**Background**

Tilers, glaziers and window fitters buy more and more sealant in soft foil packs, because these leave less waste than rigid cartridges. A foil pack has no wall of its own, so it needs a hand-squeezed sealant gun with a closed barrel. We want an affordable gun for the common 310 ml pack, sold through builders' merchants.

**Goals**

- Push on the pack with at least 800 N, from no more than 200 N at the fingers.
- Feed 5 to 10 mm for each full squeeze. A part squeeze must feed too, for short beads.
- Let the holding hand end the push. With no pressure in the pack this takes 20 N at most.
- Open no wider than 90 mm from the back of the grip to the middle finger.
- Push the crushed foil out at the front, without tools.
- Weigh no more than 750 g empty.
- Stow in a toolbox 350 mm long.

**Constraints**

- Packs are 46 to 48 mm across and up to 200 mm long over their clips. Rigid cartridges and larger packs are not required.
- Throw-away nozzles have a flange 50 mm across and 2 mm thick. Their cone is at most 35 mm across at its root.
- Users will squeeze on a blocked nozzle, with up to 250 N. Nothing may break or stay bent.
- Life is 2,000 packs, on building sites, in rain and dust and with sealant on the hands.
- Volume is 50,000 a year.
- Factory cost is to stay under 8 euros, packed. Processes and suppliers are open.

# The design

## What the hand and the pack ask for

I rate the gun at 900 N, to leave something over the 800 N asked. On a 48.4 mm bore (1,840 mm²) that is 4.9 bar.

The blocked nozzle sizes the steel. With the hand low on the trigger, 85 mm from the pivot, and the drive pin's arm at its shortest, 10.9 mm, the thrust is 250 × 85 / 10.9 = 1,950 N. I use this figure in the strength sums.

Sizes along the gun are measured from the front face of the frame's flange.

## Feeding a rod in steps of any length

| Choice | Taken | Weighed against it | Why it loses |
|---|---|---|---|
| Drive | Smooth rod, gripped by a tilting plate | Toothed rod and pawl, 6 mm pitch | A squeeze shorter than 6 mm feeds nothing; finer teeth must still be cut along 200 mm of rod, which the cost aim doesn't favour |
| Drive pin's arm | 12 mm | 8 mm | Stroke 5.6 mm; under 5 mm is left after the plate has cocked |
| | | 18 mm | (800 + 22) × 18 / 70 = 211 N at the fingers |
| Barrel | Aluminium, 0.8 mm wall | Steel, same wall | 215 g instead of 74 g, so the gun weighs about 806 g |
| Caps | Moulded nylon | Turned aluminium | Each is cut from 65 mm bar; most of it becomes chips, which works against the cost aim |

The trigger swings 41.4°. Its pin moves 12 × (sin 17° + sin 24.4°) = 8.5 mm forward and pushes the lower end of the drive plate. The plate first tilts from 1.8° to 3.5°, where its hole bites the rod. That uses about 1 mm, and the rod gets 7.5 mm.

The bite locks itself. The edges that grip are 3.5 mm apart along the rod and the pin pushes 19 mm below the axis, so a friction coefficient of 3.5 / (2 × 19) = 0.09 is enough. At rest a stop in the frame holds the plate at 1.8°, short of biting, so the rod can be drawn back.

With the fingers' pull 70 mm from the pivot, the rated thrust takes (900 + 22) × 12 / 70 = 158 N before friction. The 22 N is the return spring.

## Holding the pressure and letting it go

A second plate hangs behind the frame's rear wall, with its top against a lug 16 mm above the rod's axis. A spring tilts it until it bites. The rod slips forward through it but can't go back. Pressing the plate's tail forward squares it and frees the rod. The spring gives up to 17 N and the thumb presses about 33 mm below the axis, so the thumb needs 17 × 16 / 49 = 5.6 N.

This plate also sizes the rod. The thrust at 16 mm bends it: 1,950 × 16 / 50.3 + 39 = 659 MPa. Mild steel would stay bent. I take 42CrMo4 toughened to 30 HRC, which yields at about 750 MPa. A 7 mm rod would see 977 MPa.

## A barrel that opens at both ends

The bore clears a 48 mm pack by 0.4 mm. Drawn back, the piston leaves 207 mm on the axis. The push plate is dished, so it nests over the screw head behind it and wastes no length there.

The caps take an M56 × 3 thread that starts easily with dirty hands. Its 1.85 mm depth can't be cut in a 0.8 mm wall, so a threaded collar is pressed on each end and the tube is flared into it. Both collars are the same piece.

The rear cap sits on a hexagon on the frame, so it can't turn when the barrel is unscrewed. A hollow M14 screw clamps it and guides the rod. The screw's 19 mm head is smaller than the 20 mm hexagonal opening, so a 44 mm washer goes between. The hexagon ends 0.4 mm short of the washer, so the washer always clamps the cap.

The piston is a thin cup. Its slit lip is 0.4 mm wider than the bore and wipes the foil off the wall.

## Keeping the frame short and stiff

The frame carries flange, window, rear wall, lug and grip in one casting. I weigh glass-filled nylon for it, but the window's front corner sees an estimated 120 MPa on a blocked nozzle. That leaves nylon no margin, while A380 yields at about 160 MPa. With the rod home, the knob ends 83 mm behind the flange.

## Pieces, materials and processes at 50,000 a year

| Piece | Material | Process, and what it asks of the shape |
|---|---|---|
| Frame, trigger | Aluminium A380, powder-coated | Die casting, parted on the middle plane, with 1.5° draft; holes drilled |
| Pivot rivet, drive pin | Steel C10C, zinc | Cold headed and peened; the pin's shank is case-hardened where the plate rubs |
| Drive plate (5 mm), release plate (3 mm) | Steel C45, zinc | Stamped and hardened; holes drilled after tumbling, so their edges stay sharp |
| Rod | 42CrMo4, zinc | Sawn from bright bar, ends turned and threaded |
| Springs | Stainless 304 | Coiled from 1.0 and 0.9 mm wire |
| Push plate | Steel S355, zinc | Blanked, dished, pierced |
| Piston | Polypropylene | Moulded, straight pull |
| Caps, knob | PA6-GF30 | Moulded with 0.6° draft; cap threads cut afterwards, so the mould pulls straight |
| Hollow screw | Steel C10C, zinc | Cold headed, pierced, thread rolled |
| Barrel | Aluminium 6063-T6, anodised | Sawn from drawn tube, flared on assembly |
| Collars | Aluminium 6061-T6, anodised | Turned from tube |
| Ring between cap and flange | Brass | Stamped, 2.5 mm |

Bought parts are the M5 lock nut in the knob, the M5 × 12 button screw in the piston and the M14 washer.

## Order of assembly

1. Put the trigger over the frame and peen the pivot rivet and drive pin.
2. Put the drive plate in the window, and the return spring in through the boss.
3. Add ring, rear cap and washer. Tighten the hollow screw to 15 N m with thread locker.
4. Fit the release spring and hook the release plate on its lug.
5. Feed the rod in from the rear; its front cone finds the holes. Fit knob and nut.
6. Screw push plate and piston to the rod, with thread locker.
7. Press the collars on the barrel, flare its ends, screw it in and add the front cap.

## Check against the brief

| Target | Verdict |
|---|---|
| 800 N from 200 N at most | Met by calculation: 900 N from 158 N before friction; the 800 N asked takes 141 N, which leaves 59 N for friction |
| 5 to 10 mm a squeeze | To be tested: 7.5 mm nominal; the loosest hole and rod, with flexing, may leave about 5.1 mm; if it falls under 5 mm, the drive plate's hole needs a closer tolerance |
| Part squeeze feeds | Met, after the first 1 mm of pin travel, or about 3.4 mm with the loosest fit and flexing |
| Release, 20 N at most | Met without pressure: 5.6 N; the force under pressure is open |
| Span, 90 mm at most | Met: about 76 mm |
| Foil pushed out | To be tested: the lip stops 0.8 mm inside the mouth, so the foil should stand out far enough to pull off by hand |
| 750 g | Met: 665 g |
| 350 mm box | Met: 316 mm with the rod home |
| Packs | Met: 48.4 mm bore, 207 mm of room |
| Nozzles | Met for size: the cap has a 38 mm hole and a 52.7 mm recess; whether the flange stays seated is to be tested |
| 250 N on a blocked nozzle | To be tested: the rod is at 659 of 750 MPa; frame (an estimated 120 of 160 MPa), trigger, rivets, all three plates, knob, barrel joints and caps need a proof load |
| 2,000 packs, site use | To be tested; hardened plates and pin, zinc, anodising and powder serve it |
| 8 euros | Not shown: pieces, assembly and packing must be costed before release; the smooth rod, moulded caps and shared collar serve it |

These weak spots remain:

- The plates mark the rod. Each driving edge presses with 900 × 19 / 3.5 = 4.9 kN at the rated thrust.
- The release is stiff under full pressure. The thumb's force there has yet to be worked out; if it is too much for the holding hand, the release plate needs a longer tail.
- A 50 mm flange overlaps the flared mouth by only 0.2 mm a side, so the pack's push against the cap holds the nozzle, not the clamping. Whether it stays seated as the pressure drops is to be tested; if not, the front cap must centre and grip the flange.
- At the end of travel the knob's nylon floor stops the rod. A full squeeze can put 1,950 N on its 2.5 mm, so its shear and bending must be worked out before release; if either is too high, the floor must be thicker.
- Larger packs don't fit.

design.py (build123d, millimetres) builds the pieces and their assembly, and ends with product, the parts list, where each made piece names the folder of its shop programs. Its other words: bodies: what moves as one, the first standing still; joins: how the copies of a body hold; joints: a tree, each at 0 in the pose drawn; holds_by: the pair that keeps a setting, or hand, or load; stops: copies that meet at the end of a range; followers: pushed along until they touch; springs: their two ends; order: each copy with the way it comes from, and how far; show: about six seconds of the product at work; stands: false if it is held, hung or bolted down; comes_out: pulls right out; yearly: how many are made in a year; spec: the ratings, loads, sizes and flows of such a product.

FILE: design.py
"""Barrel sealant gun for 310 ml foil packs. The rod lies along x; x = 0 is the face of the frame's flange."""
from math import acos, atan, cos, degrees, hypot, radians, sin, tan

from build123d import *


def sind(angle):
    return sin(radians(angle))


def cosd(angle):
    return cos(radians(angle))


def tand(angle):
    return tan(radians(angle))


AXIS_Z = 158.7  # rod above the tip of the grip
DRAFT, MOULD_DRAFT = 1.5, 0.6  # die castings, mouldings

# Rod and knob
ROD_D, GUIDE_D, ROD_CHAMFER = 8, 8.2, 0.6
ROD_L, ROD_X = 294, -160  # from the front end to the knob's shoulder, and that end's place
FRONT_THREAD, FRONT_PITCH, FRONT_TAP, FRONT_DRILL = 5, 0.8, 10, 13  # M5 in the front end
ROD_LEAD, RUN_OUT = 1, 1.5  # the cone that finds the plates' holes; plain end of the rear thread
REAR_THREAD, REAR_PITCH, REAR_L = 5, 0.8, 10  # M5
KNOB_D, KNOB_L, KNOB_HUB_D, KNOB_BOSS_D, KNOB_BOSS_Z = 40, 16, 13, 12, 13
KNOB_SOCKET, KNOB_FLOOR, KNOB_HOLE = 5.5, 2.5, 5.5
NUT_AF, NUT_H, NUT_COLLAR = 8, 4.7, 1.5  # ISO 7040 M5

# Trigger and its rivets
PIVOT = Vector(36, 0, -30.5)
LEVER, LEVER_ANGLE, SQUEEZE = 12, 17, 41.4  # pivot to drive pin; its lean at rest; swing to the grip
TRIGGER_W, TRIGGER_GAP, TRIGGER_LEAN, CHANNEL_DRAFT = 17, 9.4, 26, 2
EYES_W, EYES_D, EYES_SHIFT = 18, 13, 1.3  # raised pad round both rivets
RIVET_HOLE, TAIL_HOLE, RIVET_PLAY, RIVET_SHANK = 6, 4.5, 0.1, 13.5
RIVET_HEAD_D, RIVET_HEAD_H, RIVET_HEAD_R = 9, 2, 1.5
PEEN_D, PEEN_H = 6.2, 1.6

# Plates and springs
BITE_D, DRIVE_LAND, RELEASE_LAND = 8.2, 3, 2  # hole and the lands that bite; they lock from a friction of 0.09
DRIVE_T, DRIVE_W, DRIVE_TOP, DRIVE_TILT = 5, 17, 12.5, 1.8  # it rests short of biting, even with the tightest plated hole: the rod is free to go back
TONGUE_W, TONGUE_L = 8, 21.5
RELEASE_T, RELEASE_W, RELEASE_TOP = 3, 20, 18
NOTCH_W, NOTCH_Z, NOTCH_R, EAR_R = 5.4, 11.5, 1, 3
BEND_AT, BEND_R, BEND_ANGLE = 19, 14, 25
TAIL_L, TAIL_W, TAIL_R = 15.5, 16, 8
RETURN_D, RETURN_WIRE, RETURN_COILS, RETURN_FREE = 11, 1, 8, 33
RELEASE_D, RELEASE_WIRE, RELEASE_COILS, RELEASE_FREE = 10.4, 0.9, 3, 13.5

# Frame
FLANGE_D, FLANGE_T, BOSS_D, BOSS_L = 46, 4.3, 22, 20
FIN_T, GUSSET_T, POST_W, RAIL_W, PAD_W, STRAP_W, LUG_W = 4.5, 7, 13, 16, 18, 17, 11
PALM_R = 6.5  # rounds the back of the grip
HUB_D, HUB_W = 13, 8.2  # round the pivot
WINDOW_X, WALL_X, BACK_X, SILL_Z, RAIL_Z, TOP_Z = 19, 53, 57.5, -23.1, 15, 38.5  # the drive pin swings clear of the coated sill
HOOK_X, NOSE_Z, NOSE_R, CHIN = 65.4, 16, 3, 40  # where the lug bears on the release plate; slope under its nose
EYE_AT, EYE_D = (20.7, 25.3), 6.5
SLOT_AT, SLOT_L, SLOT_W = (35.8, 28.8), 18, 10.5
SEAT_D, SEAT_X, TAP_DEPTH = 11.4, 56, 20  # pocket for the release spring; thread in spigot and boss
GUIDE_X, GUIDE_NOSE_D, GUIDE_FOOT_D = 49.5, 11, 16  # the web and a cone round it lengthen the rod's rear guide
SPIGOT_AF, SPIGOT_R, SPIGOT_GAP = 20, 1.5, 0.4  # hexagon that keys the rear cap; it ends short of the washer, which clamps the cap's floor

# Barrel, caps and their joint to the frame
BARREL_D, BARREL_WALL, BARREL_L = 50, 0.8, 222  # takes 310 ml foil packs of 46 to 48 mm, to 206 long; no cartridges
FLARE, FLARE_L = 0.6, 2
CAP_THREAD, CAP_PITCH, CAP_BORE, CAP_PLAIN = 56, 3, 52.7, 5  # M56 x 3
COLLAR_D, COLLAR_L, COLLAR_LEAD, COLLAR_TAIL, COLLAR_FIT = 52.3, 20, 5.5, 1.5, 0.1
CAP_RIBS, RIB_H, FRONT_CAP_TURN, REAR_CAP_TURN = 6, 1, 47, 20
FRONT_CAP = dict(d=64, length=23.5, floor=4, hole=38, land=42, band=3)
REAR_CAP = dict(d=65, length=24.5, floor=4, hole=SPIGOT_AF - 1, land=47, band=2)
RING_T, RING_BORE = 2.5, 23
WASHER_D, WASHER_BORE, WASHER_T = 44, 15, 3  # ISO 7093 M14
SCREW_THREAD, SCREW_PITCH, SCREW_L, SCREW_PLAIN = 14, 1.5, 20, 3  # M14 x 1.5
SCREW_AF, SCREW_HEAD = 19, 5

# Push plate and piston
PLATE_T, PLATE_D, PLATE_HOLE = 3, 44, 5.3
DISH, DISH_R, DISH_ANGLE, DISH_BEND = 4.5, 13, 55, 3
PISTON_WALL, HEEL_D, LIP_H, LIP_T, LIP_BEVEL = 1.5, 45.4, 8, 0.8, 0.5
LIP_PRELOAD = 0.2  # the lip is drawn free, this much a side over the bore
PISTON_SLITS, SLIT_W, SLIT_DEPTH = 6, 0.8, 5
BUTTON_D, BUTTON_H, BUTTON_L, BUTTON_KEY = 9.5, 2.75, 12, 3  # ISO 7380 M5 x 12


def bite(land):
    """The tilt at which both edges of a plate's land meet the rod."""
    return degrees(acos(ROD_D / hypot(BITE_D, land)) - atan(land / BITE_D))


# Places along the rod
RELEASE_TILT = bite(RELEASE_LAND)
RELEASE_Z = (RELEASE_T - RELEASE_LAND) / 2 * sind(RELEASE_TILT)  # centres its land on the rod
DRIVE_Z = (DRIVE_LAND - DRIVE_T) / 2 * sind(DRIVE_TILT)
RIVET_D, RIVET_TAIL_D = RIVET_HOLE - RIVET_PLAY, TAIL_HOLE - RIVET_PLAY
ARM = Vector(LEVER * sind(LEVER_ANGLE), 0, LEVER * cosd(LEVER_ANGLE))
PIN = PIVOT + ARM
DRIVE_X = PIN.X - PIN.Z * tand(DRIVE_TILT) - (RIVET_D + DRIVE_T) / 2 / cosd(DRIVE_TILT)
STOP_X = DRIVE_X + DRIVE_T / 2 + DRIVE_TOP * tand(DRIVE_TILT)  # keeps the resting drive plate from biting
RELEASE_X = HOOK_X + NOSE_R + ((NOSE_Z - RELEASE_Z) * sind(RELEASE_TILT) - NOSE_R - RELEASE_T / 2) / cosd(RELEASE_TILT)
LEDGE_X = HOOK_X - RELEASE_T  # stops the pressed release plate square to the rod
CHIN_Z = NOSE_Z - NOSE_R * tand(CHIN / 2)
BARREL_X = -RING_T - REAR_CAP["floor"]
MOUTH_X = BARREL_X - BARREL_L
SPIGOT_X = BARREL_X + SPIGOT_GAP
SCREW_X = BARREL_X - WASHER_T
RETURN_X = SCREW_X + SCREW_L
RETURN_L = DRIVE_X - DRIVE_T / 2 - RETURN_D / 2 * tand(DRIVE_TILT) - RETURN_X
RELEASE_L = RELEASE_X - RELEASE_T / 2 - RELEASE_D / 2 * tand(RELEASE_TILT) - SEAT_X
PISTON_D = BARREL_D - 2 * BARREL_WALL + 2 * LIP_PRELOAD
KNOB_X = ROD_X + ROD_L - KNOB_SOCKET

# Side outlines of the frame, as corners (x, z, radius)
FIN = [(3, 22), (23.5, TOP_Z, 6), (43, TOP_Z, 12), (68, 18), (68, 12.6), (55, 12.6), (50, 16.5), (3, 16.5)]  # with the neck of the lug
GUSSET = [(3, -5), (WINDOW_X, -5), (WINDOW_X, SILL_Z, 4.5), (44.5, SILL_Z, 5), (44.5, -11, 5), (GUIDE_X, -7, 5), (GUIDE_X, 9.5, 4), (STOP_X, 9.5, 1.3),
          (STOP_X, 17.2), (55, 17.2, 4), (55, -40), (72, -58), (62, -66), (77, -135), (74, -151), (71.8, -153), (45, -41.3, 9), (33, -40.1, 8),
          (3, -22.6)]  # runs round the window to the drive plate's stop, and on as the rib of the grip
POST = [(2, 7), (WINDOW_X, 7), (WINDOW_X, 17), (2, 17)]  # ties the boss to the rail
RAIL = [(2, RAIL_Z), (2, RAIL_Z + 4), (BACK_X, RAIL_Z + 4, 9), (BACK_X, -15.5, 1), (LEDGE_X, -15.5, 1.7), (LEDGE_X, -19.5, 1.7),
        (BACK_X, -19.5, 1), (BACK_X, -40), (WALL_X, -40), (WALL_X, RAIL_Z, 4.5)]  # top rail and rear wall
PAD = [(WALL_X - 0.3, 11, 1.5), (BACK_X + 0.3, 11, 1.5), (BACK_X + 0.3, -12, 1.5), (WALL_X - 0.3, -12, 1.5)]  # rear guide of the rod
STRAP = [(55.5, -35, 2.9), (78, -60, 3), (66, -66.5, 3), (83, -136, 50), (77, -161, 2.8), (69, -159.5, 2.8),
         (74.5, -136, 44), (58.2, -64.5, 5), (68.5, -58.5, 1), (51, -39, 2.9)]  # horn and back of the grip
PALM = [(100, -55), (64.8, -66.3, 4), (81.5, -136, 50), (75, -AXIS_Z, 7), (20, -AXIS_Z), (20, -10), (100, -10)]  # the line along which its back is rounded
LUG = [(HOOK_X, 19.3, 1.5), (71.5, 19.6, 3), (75, 12.5, 2), (HOOK_X + 4.5 * sind(CHIN), CHIN_Z - 4.5 * cosd(CHIN), 2), (HOOK_X, CHIN_Z, NOSE_R)]
FLANGE_RIB = [(1.5, 2.8), (8.2, 2.8, 2.2), (8.2, -2.8, 2.2), (1.5, -2.8)]
BOSS_RIB = [(5, 2.2), (12.5, 2.2, 1.5), (12.5, -2.2, 1.5), (5, -2.2)]

# Side outlines of the trigger, from its pivot
TRIGGER = [(2.5, 24, 8), (17, 16, 9), (11.5, 0, 15), (-10.5, -19.5, 60), (-32.2, -58, 90), (-37.7, -94, 30), (-60, -112.9, 2), (-64.5, -110.7, 2),
           (-63.4, -108, 2), (-52, -101.5, 14), (-43.5, -54.5, 140), (-30.7, -26.5, 8), (-37, -14.8, 3.5), (-12, -1.5, 33)]
CHANNEL = [(-33, 7.9), (-10.4, -5.3, 0.5), (-33, -16, 2), (-27.4, -26.4, 11), (-40.6, -55.4, 140), (-48.6, -99.5, 2), (-30, -118),
           (60, -150), (130, -30), (0, 45)]

SIDE = Plane.XZ
UPWARD = (Align.CENTER, Align.CENTER, Align.MIN)
DOWNWARD = (Align.CENTER, Align.CENTER, Align.MAX)


def outline(*corners):
    """A face through corners (u, v) or (u, v, radius)."""
    with BuildSketch() as shape:
        with BuildLine():
            FilletPolyline(*[c[:2] for c in corners], radius=[c[2] if len(c) > 2 else 0 for c in corners], close=True)
        make_face()
    return shape.sketch


def both_sides(half, middle=0):
    """Corners followed by their mirror image."""
    return half + [(2 * middle - c[0], *c[1:]) for c in reversed(half)]


def turned(*corners, axis=Axis.Z):
    """A body of revolution from the corners of its half section."""
    with BuildPart() as body:
        with BuildSketch(SIDE):
            add(outline(*corners))
        revolve(axis=axis)
    return body.part


def tube(d, bore, length):
    with BuildPart() as body:
        Cylinder(d / 2, length, align=UPWARD)
        Hole(bore / 2)
    return body.part


def slab(shape, width, edge):
    """A side outline, drafted both ways from the die's parting, with rounded edges."""
    with BuildPart() as body:
        with BuildSketch(SIDE):
            add(shape)
        extrude(amount=width / 2, dir=SIDE.z_dir)
        draft(body.faces().sort_by(Axis.Y)[1:-1], SIDE, DRAFT)
        fillet(body.faces().sort_by(Axis.Y)[0].edges(), edge)
        mirror(about=SIDE)
    return body.part


def flange_recess():
    # cores flange and post out from the front
    with BuildPart() as recess:
        with BuildSketch(Plane.YZ), Locations((0, 13)):
            RectangleRounded(7, 5, 1.8)
        extrude(amount=WINDOW_X - 4, taper=2.5)
        fillet(recess.faces().sort_by(Axis.X)[-1].edges(), 0.8)
        add(turned((0, 12), (4, 12.4, 1.2), (0, 19), axis=Axis.X))
    return recess.part


def hexagon(flats, corner, turn=0):
    with BuildSketch() as shape:
        RegularPolygon(flats / 2, 6, major_radius=False, rotation=turn)
        fillet(shape.vertices(), corner)
    return shape.sketch


def frame_spigot():
    with BuildPart() as spigot:
        with BuildSketch(Plane.YZ):
            add(hexagon(SPIGOT_AF, SPIGOT_R))
        extrude(amount=SPIGOT_X)
        draft(spigot.faces().sort_by(Axis.X)[1:-1], Plane.YZ, -DRAFT)
    return spigot.part


def spring_seat(reach=3):
    return turned((SEAT_X, 0), (SEAT_X, SEAT_D / 2), (SEAT_X + reach, SEAT_D / 2 + reach * tand(3)), (SEAT_X + reach, 0), axis=Axis.X)


def grip_strap():
    with BuildPart() as strap:
        add(slab(outline(*STRAP), STRAP_W, 2.4))
        add(slab(outline(*PALM), STRAP_W + 0.4, PALM_R), mode=Mode.INTERSECT)
    return strap.part


def frame_casting():
    with BuildSketch() as hub, Locations((PIVOT.X, PIVOT.Z)):
        Circle(HUB_D / 2)
    with BuildSketch() as fin:
        add(outline(*FIN))
        with Locations(EYE_AT):
            Circle(EYE_D / 2, mode=Mode.SUBTRACT)
        with Locations(SLOT_AT):
            SlotOverall(SLOT_L, SLOT_W, mode=Mode.SUBTRACT)
    with BuildPart() as frame:
        add(turned((0, 0), (0, FLANGE_D / 2), (FLANGE_T, FLANGE_D / 2, 1.5), (7.7, BOSS_D / 2, 1.5), (BOSS_L - 0.5, BOSS_D / 2, 0.8), (BOSS_L + 0.5, 0), axis=Axis.X))
        for corners, width, edge in ((FLANGE_RIB, FLANGE_D - 1, 1.2), (BOSS_RIB, BOSS_D + 6, 1), (POST, POST_W, 1), (RAIL, RAIL_W, 1.3)):
            add(slab(outline(*corners), width, edge))
        add(grip_strap())
        for web, width in ((fin.sketch, FIN_T), (outline(*GUSSET), GUSSET_T)):
            add(slab(web, width, 1))
            fillet(frame.edges(Select.NEW).filter_by(lambda e: abs(abs(e.center().Y) - width / 2) < 1e-4), 0.8)
        add([slab(outline(*PAD), PAD_W, 0.8), slab(outline(*LUG), LUG_W, 1), slab(hub.sketch, HUB_W, 0.6), frame_spigot()])
        add(turned((GUIDE_X + 0.2, 0), (GUIDE_X + 0.5, GUIDE_NOSE_D / 2, 1), (WALL_X, GUIDE_FOOT_D / 2), (WALL_X, 0), axis=Axis.X))
        add([flange_recess(), spring_seat()], mode=Mode.SUBTRACT)
    return frame.part


def make_frame():
    with BuildPart() as frame:
        add(frame_casting())
        with Locations(Plane.YZ.offset(SPIGOT_X)):
            Cylinder(SCREW_THREAD / 2, TAP_DEPTH, align=UPWARD, mode=Mode.SUBTRACT)
            Cylinder((SCREW_THREAD - SCREW_PITCH) / 2, BOSS_L + 1 - SPIGOT_X, align=UPWARD, mode=Mode.SUBTRACT)
            Cylinder(GUIDE_D / 2, BACK_X - SPIGOT_X, align=UPWARD, mode=Mode.SUBTRACT)
        with Locations(Plane(PIVOT, z_dir=SIDE.z_dir)):
            Cylinder(RIVET_HOLE / 2, HUB_W + 1, mode=Mode.SUBTRACT)
    return frame.part


def trigger_channel():
    """The hollow back of the trigger and its fork. The top of its front wall is the stop against the frame."""
    with BuildPart() as channel:
        with BuildSketch(SIDE):
            add(outline(*CHANNEL))
        extrude(amount=TRIGGER_W, both=True)
        with BuildSketch(Plane.XY.rotated((0, TRIGGER_LEAN, 0))):
            add(outline(*[(u, side * (TRIGGER_GAP / 2 + u * tand(CHANNEL_DRAFT))) for u, side in ((-40, 1), (-40, -1), (60, -1), (60, 1))]))
        extrude(amount=150, both=True, mode=Mode.INTERSECT)
        fillet([edge for side in channel.faces().sort_by(SortBy.AREA)[-2:] for edge in side.edges()], 1)
    return channel.part


def trigger_casting():
    with BuildSketch() as eyes, Locations((ARM.X / 2 + EYES_SHIFT, ARM.Z / 2)):
        SlotCenterToCenter(LEVER, EYES_D, rotation=90 - LEVER_ANGLE)
    with BuildPart() as trigger:
        add([slab(outline(*TRIGGER), TRIGGER_W, 1.7), slab(eyes.sketch, EYES_W, 0.3)])
        add(trigger_channel(), mode=Mode.SUBTRACT)
    return trigger.part


def make_trigger():
    with BuildPart() as trigger:
        add(trigger_casting())
        with Locations(*[Plane(at, z_dir=SIDE.z_dir) for at in (Vector(), ARM)]):
            Cylinder(TAIL_HOLE / 2, TRIGGER_W, align=UPWARD, mode=Mode.SUBTRACT)
            Cylinder(RIVET_HOLE / 2, TRIGGER_W, align=DOWNWARD, mode=Mode.SUBTRACT)
    return trigger.part


def rivet_corners():
    """Head, shank and shoulder. The shoulder keeps the cheeks off the frame when the tail is peened."""
    return [(0, RIVET_HEAD_H), (RIVET_HEAD_D / 2, RIVET_HEAD_H, RIVET_HEAD_R), (RIVET_HEAD_D / 2, 0), (RIVET_D / 2, 0),
            (RIVET_D / 2, -RIVET_SHANK), (RIVET_TAIL_D / 2, -RIVET_SHANK)]


def make_rivet():
    end = -EYES_W - PEEN_H
    return turned(*rivet_corners(), (RIVET_TAIL_D / 2, -EYES_W), (PEEN_D / 2, -EYES_W), (PEEN_D / 2 - 0.6, end, 1.5), (0, end))


def drive_corners():
    return both_sides([(DRIVE_W / 2, DRIVE_TOP, 6), (DRIVE_W / 2, -4, 3), (TONGUE_W / 2, -8, 2.5), (TONGUE_W / 2, -TONGUE_L, 2.5)])


def make_drive_plate():
    """Its tongue hangs between the trigger's cheeks, in front of the drive pin."""
    with BuildPart() as plate:
        with BuildSketch():
            add(outline(*drive_corners()))
        extrude(amount=DRIVE_T / 2, both=True)
        with Locations((0, 0, DRIVE_T / 2)):
            CounterSinkHole(BITE_D / 2, BITE_D / 2 + DRIVE_T - DRIVE_LAND, counter_sink_angle=90)
    return plate.part


def make_release_plate():
    """Forked at the top to straddle the neck of the lug; the tail is bent back for the thumb."""
    w, notch = RELEASE_W / 2, NOTCH_W / 2
    bend = Axis((0, -BEND_AT, RELEASE_T / 2 + BEND_R), (-1, 0, 0))
    with BuildPart() as plate:
        with BuildSketch():
            add(outline(*both_sides([(w, -BEND_AT), (w, RELEASE_TOP, EAR_R), (notch, RELEASE_TOP, NOTCH_R), (notch, NOTCH_Z, NOTCH_R)])))
        extrude(amount=RELEASE_T / 2, both=True)
        with Locations((0, 0, RELEASE_T / 2)):
            CounterSinkHole(BITE_D / 2, BITE_D / 2 + RELEASE_T - RELEASE_LAND, counter_sink_angle=90)
        revolve(plate.faces().sort_by(Axis.Y)[0], bend, BEND_ANGLE)
        with BuildSketch(Pos(bend.position) * Rot(-BEND_ANGLE, 0, 0) * Pos(0, 0, -BEND_R - RELEASE_T / 2)):
            add(outline(*both_sides([(w, 0), (TAIL_W / 2, -TAIL_L, TAIL_R)])))
        extrude(amount=RELEASE_T / 2, both=True)
    return plate.part


def make_return_spring():
    return tube(RETURN_D, RETURN_D - 2 * RETURN_WIRE, RETURN_L)


def make_release_spring():
    return tube(RELEASE_D, RELEASE_D - 2 * RELEASE_WIRE, RELEASE_L)


def make_ring():
    return tube(FLANGE_D, RING_BORE, RING_T)


def make_washer():
    return tube(WASHER_D, WASHER_BORE, WASHER_T)


def make_rod():
    """The origin is the front end, which bears on the push plate."""
    r, front, rear, c, end = ROD_D / 2, FRONT_THREAD / 2, REAR_THREAD / 2, ROD_CHAMFER, ROD_L + REAR_L
    drill = front - FRONT_PITCH / 2
    hole = [(0, FRONT_DRILL + drill / tand(70)), (drill, FRONT_DRILL), (drill, FRONT_TAP), (front, FRONT_TAP), (front, 0)]
    return turned(*hole, (r - ROD_LEAD * tand(20), 0), (r, ROD_LEAD), (r, ROD_L - c / 2), (r - c / 2, ROD_L), (rear, ROD_L), (rear, end - c), (rear - c, end), (0, end))


def make_knob():
    r, boss, socket, hole = KNOB_D / 2, KNOB_BOSS_D / 2, GUIDE_D / 2, KNOB_HOLE / 2
    outside = [(KNOB_HUB_D / 2, 0, 0.6), (9.3, 8.5, 9), (r, KNOB_L - 3, 1.8), (r, KNOB_L, 1.5)]
    dish = [(r - 2.5, KNOB_L, 2), (boss + 0.3, 9.8, 0.8), (boss, KNOB_BOSS_Z, 0.6)]
    with BuildPart() as knob:
        add(turned(*outside, *dish, (hole, KNOB_BOSS_Z), (hole, KNOB_SOCKET), (socket, KNOB_SOCKET, 0.3), (socket + KNOB_SOCKET * tand(MOULD_DRAFT), 0)))
        with BuildSketch(Plane.XY.offset(KNOB_SOCKET + KNOB_FLOOR)):  # pocket that holds the nut
            RegularPolygon(NUT_AF / 2 + 0.05, 6, major_radius=False)
        extrude(amount=KNOB_L, taper=-MOULD_DRAFT, mode=Mode.SUBTRACT)
    return knob.part


def make_barrel():
    """Both ends are flared into the collars."""
    r, bore = BARREL_D / 2, BARREL_D / 2 - BARREL_WALL
    end = [(bore, FLARE_L), (bore + FLARE, 0), (r + FLARE, 0), (r, FLARE_L)]
    return turned(*end, *[(u, BARREL_L - v) for u, v in reversed(end)])


def make_collar():
    r, major, bore = COLLAR_D / 2, CAP_THREAD / 2, (BARREL_D - COLLAR_FIT) / 2
    step, tail = major - r, COLLAR_L - COLLAR_TAIL
    return turned((bore + FLARE, 0), (r - 0.3, 0), (r, 0.3), (r, COLLAR_LEAD), (major, COLLAR_LEAD + step), (major, tail - step), (r, tail),
                  (r, COLLAR_L - 0.3), (r - 0.3, COLLAR_L), (bore + 0.3, COLLAR_L), (bore, COLLAR_L - 1), (bore, FLARE_L))

def cap_moulding(d, length, floor, hole, land, band):
    """z = 0 is the closed end. Broad ribs run round that end, from its flat land, and stop short of the mouth by band."""
    r, parting, slope, spread = d / 2, length - band, tand(MOULD_DRAFT), d * tand(90 / CAP_RIBS)
    foot, mouth = r - parting * slope, CAP_BORE / 2 + (length - floor) * slope
    with BuildPart() as rib:
        with BuildSketch():
            add(outline((0, 0), (d, -spread), (d, spread)))
        extrude(amount=length)
        draft(rib.faces().sort_by(Axis.Z)[1:-1], Plane.XY.offset(parting), -MOULD_DRAFT)
        add(turned((land / 2, 0), (foot, 0, 3.5), (r, parting), (r - 1.5 * RIB_H, length - 0.3), (r - 2.5, 2.5), (land / 2, 2.5)), mode=Mode.INTERSECT)
    with BuildPart() as cap:
        add(turned((hole / 2 + floor * slope, 0), (land / 2, 0), (land / 2 + 1, 0.7), (foot - RIB_H, 0.7, 3), (r - RIB_H, parting),
                   (r - RIB_H - band * slope, length, 0.5), (CAP_THREAD / 2, length), (mouth, length - 1), (CAP_BORE / 2, floor, 0.8), (hole / 2, floor)))
        with PolarLocations(0, CAP_RIBS):
            add(rib.part)
    return cap.part


def rear_cap_moulding():
    with BuildPart() as cap:
        add(cap_moulding(**REAR_CAP))
        with BuildSketch(Plane.XY.offset(REAR_CAP["floor"])):  # sits on the frame's spigot
            add(hexagon(SPIGOT_AF, SPIGOT_R, 30 - REAR_CAP_TURN))
        extrude(amount=-REAR_CAP["floor"], taper=-MOULD_DRAFT, mode=Mode.SUBTRACT)
    return cap.part


def threaded_cap(moulding, sizes):
    with BuildPart() as cap:
        add(moulding)
        with Locations((0, 0, sizes["floor"] + CAP_PLAIN)):
            Cylinder(CAP_THREAD / 2, sizes["length"], align=UPWARD, mode=Mode.SUBTRACT)
    return cap.part


def make_front_cap():
    return threaded_cap(cap_moulding(**FRONT_CAP), FRONT_CAP)


def make_rear_cap():
    return threaded_cap(rear_cap_moulding(), REAR_CAP)


def make_hollow_screw():
    """Clamps the rear cap to the frame, guides the rod and seats the return spring."""
    with BuildPart() as screw:
        with BuildSketch():
            RegularPolygon(SCREW_AF / 2, 6, major_radius=False)
        extrude(amount=SCREW_HEAD)
        Cylinder(SCREW_THREAD / 2, SCREW_L, align=DOWNWARD)
        chamfer(screw.edges().sort_by(Axis.Z)[0], 0.8)
        Hole(GUIDE_D / 2)
    return screw.part


def dish_face(depth, start, reach):
    """Corners of a face that lies depth ahead of the push plate's back, between two radii."""
    rim, shift = DISH_R + DISH / tand(DISH_ANGLE), depth * tand(DISH_ANGLE / 2)
    return [(start, -DISH - depth), (DISH_R + shift, -DISH - depth, DISH_BEND + depth), (rim + shift, -depth, DISH_BEND + PLATE_T - depth), (reach, -depth)]


def make_push_plate():
    """Backs the piston. Fully drawn back, its dish nests over the head of the hollow screw."""
    return turned(*dish_face(0, PLATE_HOLE / 2, PLATE_D / 2), *reversed(dish_face(PLATE_T, PLATE_HOLE / 2, PLATE_D / 2)))


def make_piston():
    """A thin, closed cup. Its slit lip springs against the bore and peels the foil off it; the raised centre gathers the foil."""
    r, heel, tip = PISTON_D / 2, HEEL_D / 2, -PLATE_T - LIP_H
    *face, root = dish_face(PLATE_T + PISTON_WALL, PLATE_HOLE / 2, heel - 0.9)
    with BuildPart() as piston:
        add(turned(*dish_face(PLATE_T, PLATE_HOLE / 2, heel), (r, tip), (r - LIP_T + LIP_BEVEL, tip), (r - LIP_T - 0.1, tip + LIP_BEVEL), (*root, 0.8), *reversed(face)))
        with BuildSketch(Plane.XY.offset(tip + SLIT_DEPTH)), PolarLocations(r, PISTON_SLITS):
            Rectangle(6, SLIT_W)
        extrude(amount=-SLIT_DEPTH, taper=-MOULD_DRAFT, mode=Mode.SUBTRACT)
    return piston.part


def make_piston_screw():
    with BuildPart() as screw:
        add(turned((0, BUTTON_H), (2.6, BUTTON_H, 2.5), (BUTTON_D / 2, 0.5), (BUTTON_D / 2, 0), (0, 0)))
        Cylinder(FRONT_THREAD / 2, BUTTON_L, align=DOWNWARD)
        with BuildSketch(Plane.XY.offset(BUTTON_H)):
            RegularPolygon(BUTTON_KEY / 2, 6, major_radius=False)
        extrude(amount=-2, mode=Mode.SUBTRACT)
    return screw.part


def make_knob_nut():
    r = NUT_AF / 2
    with BuildPart() as nut:
        with BuildSketch():
            RegularPolygon(r, 6, major_radius=False)
        extrude(amount=NUT_H)
        add(turned((0, 0), (r, 0), (r + 1, 0.7), (r + 1, NUT_H - 0.7), (r, NUT_H), (0, NUT_H)), mode=Mode.INTERSECT)
        with Locations((0, 0, NUT_H)):
            Cone(0.94 * r, 0.8 * r, NUT_COLLAR, align=UPWARD)
        Hole(REAR_THREAD / 2)
    return nut.part


def place(x, y=0, z=0):
    return Vector(x, y, AXIS_Z + z)


def forward(x, turn=0):
    """On the rod's axis, with the piece's z toward the muzzle."""
    return Plane(place(x), x_dir=(0, 0, 1), z_dir=(-1, 0, 0)).location * Rot(0, 0, turn)


def rearward(x, tilt=0, turn=0, z=0):
    return Pos(place(x, 0, z)) * Rot(0, tilt, 0) * Plane.YZ.location * Rot(0, 0, turn)


if __name__ == "__main__":
    collar = make_collar()
    assembly = Compound(children=[
        Pos(place(0)) * make_frame(),  # Frame-1
        Pos(place(*PIVOT)) * make_trigger(),  # Trigger-1
        Pos(place(PIVOT.X, EYES_W / 2, PIVOT.Z)) * Rot(-90, 0, 0) * make_rivet(),  # Pivot rivet-1
        Pos(place(PIN.X, EYES_W / 2, PIN.Z)) * Rot(-90, 0, 0) * make_rivet(),  # Drive pin-1
        rearward(DRIVE_X, DRIVE_TILT, z=DRIVE_Z) * make_drive_plate(),  # Drive plate-1
        rearward(RETURN_X) * make_return_spring(),  # Return spring-1
        rearward(RELEASE_X, -RELEASE_TILT, z=RELEASE_Z) * make_release_plate(),  # Release plate-1
        rearward(SEAT_X) * make_release_spring(),  # Release spring-1
        rearward(ROD_X) * make_rod(),  # Rod-1
        rearward(KNOB_X) * make_knob(),  # Knob-1
        rearward(ROD_X + ROD_L + KNOB_FLOOR) * make_knob_nut(),  # Knob nut-1
        rearward(ROD_X + DISH) * make_push_plate(),  # Push plate-1
        rearward(ROD_X + DISH) * make_piston(),  # Piston-1
        forward(ROD_X - PLATE_T - PISTON_WALL) * make_piston_screw(),  # Piston screw-1
        forward(0) * make_ring(),  # Ring-1
        forward(-RING_T, REAR_CAP_TURN) * make_rear_cap(),  # Rear cap-1
        forward(BARREL_X) * make_washer(),  # Cap washer-1
        forward(SCREW_X) * make_hollow_screw(),  # Hollow screw-1
        forward(BARREL_X) * make_barrel(),  # Barrel-1
        forward(BARREL_X) * collar,  # Collar-1
        rearward(MOUTH_X) * collar,  # Collar-2
        rearward(MOUTH_X - FRONT_CAP["floor"], turn=FRONT_CAP_TURN) * make_front_cap(),  # Front cap-1
    ])


def made(folder, material, finish, **more):
    return {"folder": folder, "material": material, "finish": finish, **more}


def thread(male, d, pitch, start, end):
    return [{"male": male, "d": d, "pitch": pitch, "from": start, "to": end}]


def cap_thread(sizes):
    return thread(False, CAP_THREAD, CAP_PITCH, [0, 0, sizes["length"]], [0, 0, sizes["floor"] + CAP_PLAIN])


STROKE = LEVER * (sind(LEVER_ANGLE) + sind(SQUEEZE - LEVER_ANGLE))
ROD_IN = KNOB_X - RELEASE_X - RELEASE_T / 2 - KNOB_HUB_D / 2 * tand(RELEASE_TILT)
ROD_OUT = SCREW_X - SCREW_HEAD - ROD_X
ADVANCE = STROKE - (DRIVE_TOP - PIN.Z) * (tand(bite(DRIVE_LAND)) - tand(DRIVE_TILT))  # the rest of the stroke cocks the drive plate
RELEASE_HINGE = place(HOOK_X + NOSE_R - (NOSE_R + RELEASE_T / 2) * cosd(RELEASE_TILT), 0, NOSE_Z - (NOSE_R + RELEASE_T / 2) * sind(RELEASE_TILT))
UNSCREW = 360 * COLLAR_L / CAP_PITCH
THRUST, HAND = 900, 250  # newtons: rated, 5 bar in the pack; a hand's full squeeze

product = {
    "name": "Barrel sealant gun",
    "yearly": 50000,
    "stands": False,
    "pieces": {
        # the paint of frame and trigger is a powder coat
        "Frame": made("frame", "aluminium A380", "black paint", threads=thread(False, SCREW_THREAD, SCREW_PITCH, [SPIGOT_X, 0, 0], [SPIGOT_X + TAP_DEPTH, 0, 0])),
        "Trigger": made("trigger", "aluminium A380", "black paint"),
        "Pivot rivet": made("pivot_rivet", "cold-heading steel C10C", "zinc steel", set=True),
        "Drive pin": made("drive_pin", "cold-heading steel C10C", "zinc steel", set=True),
        "Drive plate": made("drive_plate", "steel C45", "zinc steel"),
        "Return spring": made("return_spring", "stainless steel 304", "stainless steel"),
        "Release plate": made("release_plate", "steel C45", "zinc steel"),
        "Release spring": made("release_spring", "stainless steel 304", "stainless steel"),
        "Rod": made("rod", "alloy steel 42CrMo4", "zinc steel", threads=thread(False, FRONT_THREAD, FRONT_PITCH, [0, 0, 0], [0, 0, FRONT_TAP])
                    + thread(True, REAR_THREAD, REAR_PITCH, [0, 0, ROD_L + REAR_L], [0, 0, ROD_L + RUN_OUT])),
        "Knob": made("knob", "PA6-GF30", "black plastic"),
        "Knob nut": {"bought": "ISO7040 M5"},
        "Push plate": made("push_plate", "structural steel S355", "zinc steel"),
        "Piston": made("piston", "PP", "white plastic", flexible=True),
        "Piston screw": {"bought": "ISO7380 M5x12", "finish": "zinc steel"},
        "Ring": made("ring", "brass C260", "brass"),
        "Rear cap": made("rear_cap", "PA6-GF30", "black plastic", threads=cap_thread(REAR_CAP)),
        "Cap washer": {"bought": "large or penny washer ISO7093 M14, 44 x 3, zinc steel", "material": "mild steel", "finish": "zinc steel", "grams": 32},
        "Hollow screw": made("hollow_screw", "cold-heading steel C10C", "zinc steel", threads=thread(True, SCREW_THREAD, SCREW_PITCH, [0, 0, -SCREW_L], [0, 0, -SCREW_PLAIN])),
        "Barrel": made("barrel", "aluminium 6063-T6", "aluminium", set=True),
        "Collar": made("collar", "aluminium 6061-T6", "aluminium", threads=thread(True, CAP_THREAD, CAP_PITCH, [0, 0, COLLAR_LEAD], [0, 0, COLLAR_L - COLLAR_TAIL])),
        "Front cap": made("front_cap", "PA6-GF30", "black plastic", threads=cap_thread(FRONT_CAP)),
    },
    "bodies": {
        "frame": ["Frame-1"],
        "trigger": ["Trigger-1", "Pivot rivet-1", "Drive pin-1"],
        "drive plate": ["Drive plate-1"],
        "release plate": ["Release plate-1"],
        "plunger": ["Rod-1", "Knob-1", "Knob nut-1", "Push plate-1", "Piston-1", "Piston screw-1"],
        "barrel": ["Barrel-1", "Collar-1", "Collar-2"],
        "front cap": ["Front cap-1"],
    },
    "joins": [
        ["Pivot rivet-1", "Trigger-1", "stake"],
        ["Drive pin-1", "Trigger-1", "stake"],
        # the flaring punch also expands the tube's ends into the collars, whatever the tube's tolerance
        *[["Barrel-1", collar, how] for collar in ("Collar-1", "Collar-2") for how in ("press", "stake")],
        ["Hollow screw-1", "Frame-1", "glue"],  # thread locker; tightened to 15 N m
        ["Piston screw-1", "Rod-1", "glue"],  # thread locker
    ],
    "joints": [
        {"name": "trigger", "type": "hinge", "on": "frame", "moves": "trigger", "at": place(*PIVOT), "axis": [0, -1, 0], "range": [0, SQUEEZE]},
        # the drive plate first cocks on the rod, then carries it forward; it slides back alone
        {"name": "feed", "type": "slide", "on": "frame", "moves": "drive plate", "at": place(DRIVE_X), "axis": [-1, 0, 0], "range": [0, STROKE]},
        # the release plate rocks on the nose of the lug
        {"name": "release", "type": "hinge", "on": "frame", "moves": "release plate", "at": RELEASE_HINGE, "axis": [0, 1, 0], "range": [0, RELEASE_TILT]},
        # the rod also turns idly, and the sprung release plate holds it against going back only
        {"name": "rod", "type": "slide", "on": "frame", "moves": "plunger", "at": place(WALL_X), "axis": [-1, 0, 0], "range": [-ROD_OUT, ROD_IN],
         "holds_by": ["Release plate-1", "Rod-1"]},
        {"name": "barrel", "type": "screw", "on": "frame", "moves": "barrel", "at": place(BARREL_X), "axis": [-1, 0, 0], "pitch": CAP_PITCH,
         "range": [0, UNSCREW], "comes_out": True},
        {"name": "cap", "type": "screw", "on": "barrel", "moves": "front cap", "at": place(MOUTH_X), "axis": [-1, 0, 0], "pitch": CAP_PITCH,
         "range": [0, UNSCREW], "comes_out": True},
    ],
    "stops": [
        {"joint": "trigger", "at": 0, "between": ["Trigger-1", "Frame-1"]},
        {"joint": "trigger", "at": SQUEEZE, "between": ["Trigger-1", "Frame-1"]},
        {"joint": "feed", "at": 0, "between": ["Drive plate-1", "Frame-1"]},
        {"joint": "release", "at": 0, "between": ["Release plate-1", "Rod-1"]},
        {"joint": "release", "at": RELEASE_TILT, "between": ["Release plate-1", "Frame-1"]},
        {"joint": "rod", "at": -ROD_OUT, "between": ["Push plate-1", "Hollow screw-1"]},
        {"joint": "rod", "at": ROD_IN, "between": ["Knob-1", "Release plate-1"]},  # the lip is at the mouth; the plate then gives a little
    ],
    "followers": [{"joint": "feed", "between": ["Drive plate-1", "Drive pin-1"], "toward": -1}],
    "springs": [
        {"copy": "Return spring-1", "from": ["frame", place(RETURN_X)], "to": ["drive plate", place(RETURN_X + RETURN_L)]},
        {"copy": "Release spring-1", "from": ["frame", place(SEAT_X)], "to": ["release plate", place(SEAT_X + RELEASE_L)]},
    ],
    "order": [
        {"put": ["Frame-1"]},
        {"put": ["Trigger-1"], "from": [-0.5, 0, -0.87], "travel": 45},
        {"put": ["Pivot rivet-1", "Drive pin-1"], "from": [0, 1, 0], "travel": 20},
        {"put": ["Drive plate-1"], "path": [[-8, 0, 0], [0, -30, 0]]},
        {"put": ["Return spring-1"], "from": [-1, 0, 0], "travel": 40},
        {"put": ["Ring-1"], "from": [-1, 0, 0], "travel": 20},
        {"put": ["Rear cap-1"], "from": [-1, 0, 0], "travel": 20},
        {"put": ["Cap washer-1"], "from": [-1, 0, 0], "travel": 30},
        {"put": ["Hollow screw-1"], "from": [-1, 0, 0], "travel": 45},
        {"put": ["Release spring-1"], "from": [1, 0, 0], "travel": 25},
        {"put": ["Release plate-1"], "path": [[0.7, 0, -8], [0, -25, 0]]},
        {"put": ["Rod-1"], "from": [1, 0, 0], "travel": 245},
        {"group": "knob", "steps": [{"put": ["Knob-1"]}, {"put": ["Knob nut-1"], "from": [1, 0, 0], "travel": 15}]},
        {"put": ["@knob"], "from": [1, 0, 0], "travel": 25},
        {"put": ["Push plate-1"], "from": [-1, 0, 0], "travel": 20},
        {"put": ["Piston-1"], "from": [-1, 0, 0], "travel": 20},
        {"put": ["Piston screw-1"], "from": [-1, 0, 0], "travel": 20},
        {"group": "barrel", "steps": [
            {"put": ["Barrel-1"]},
            {"put": ["Collar-1"], "from": [1, 0, 0], "travel": 25},
            {"put": ["Collar-2"], "from": [-1, 0, 0], "travel": 25},
        ]},
        {"put": ["@barrel"], "from": [-1, 0, 0], "travel": 175},
        {"put": ["Front cap-1"], "from": [-1, 0, 0], "travel": 30},
    ],
    "show": [
        *[step for n in (1, 2, 3) for step in ({"move": {"trigger": SQUEEZE, "rod": n * ADVANCE}, "seconds": 0.7}, {"move": {"trigger": 0}, "seconds": 0.4})],
        {"move": {"release": RELEASE_TILT}, "seconds": 0.4},
        {"move": {"rod": -ROD_OUT}, "seconds": 1.2},
        {"move": {"rod": 0}, "seconds": 1},
        {"move": {"release": 0}, "seconds": 0.3},
    ],
    "spec": {
        # the travel is the rod's share of the drive plate's stroke
        "work": [{"drive": "trigger", "by": "hand", "out": "feed", "travel": round(ADVANCE, 1), "newtons": THRUST}],
        "size": [377, 65, 197],
        "grams": 665,
        # the piston and the nozzle's flange spread the thrust all round push plate and cap
        "loads": [{"joint": "trigger", "newtons": HAND},
                  {"on": "Push plate-1", "newtons": THRUST, "way": [1, 0, 0], "at": place(ROD_X - PLATE_T)},
                  {"on": "Front cap-1", "newtons": THRUST, "way": [-1, 0, 0], "at": place(MOUTH_X)},
                  {"in": "Barrel-1", "bar": 5}],
    },
}
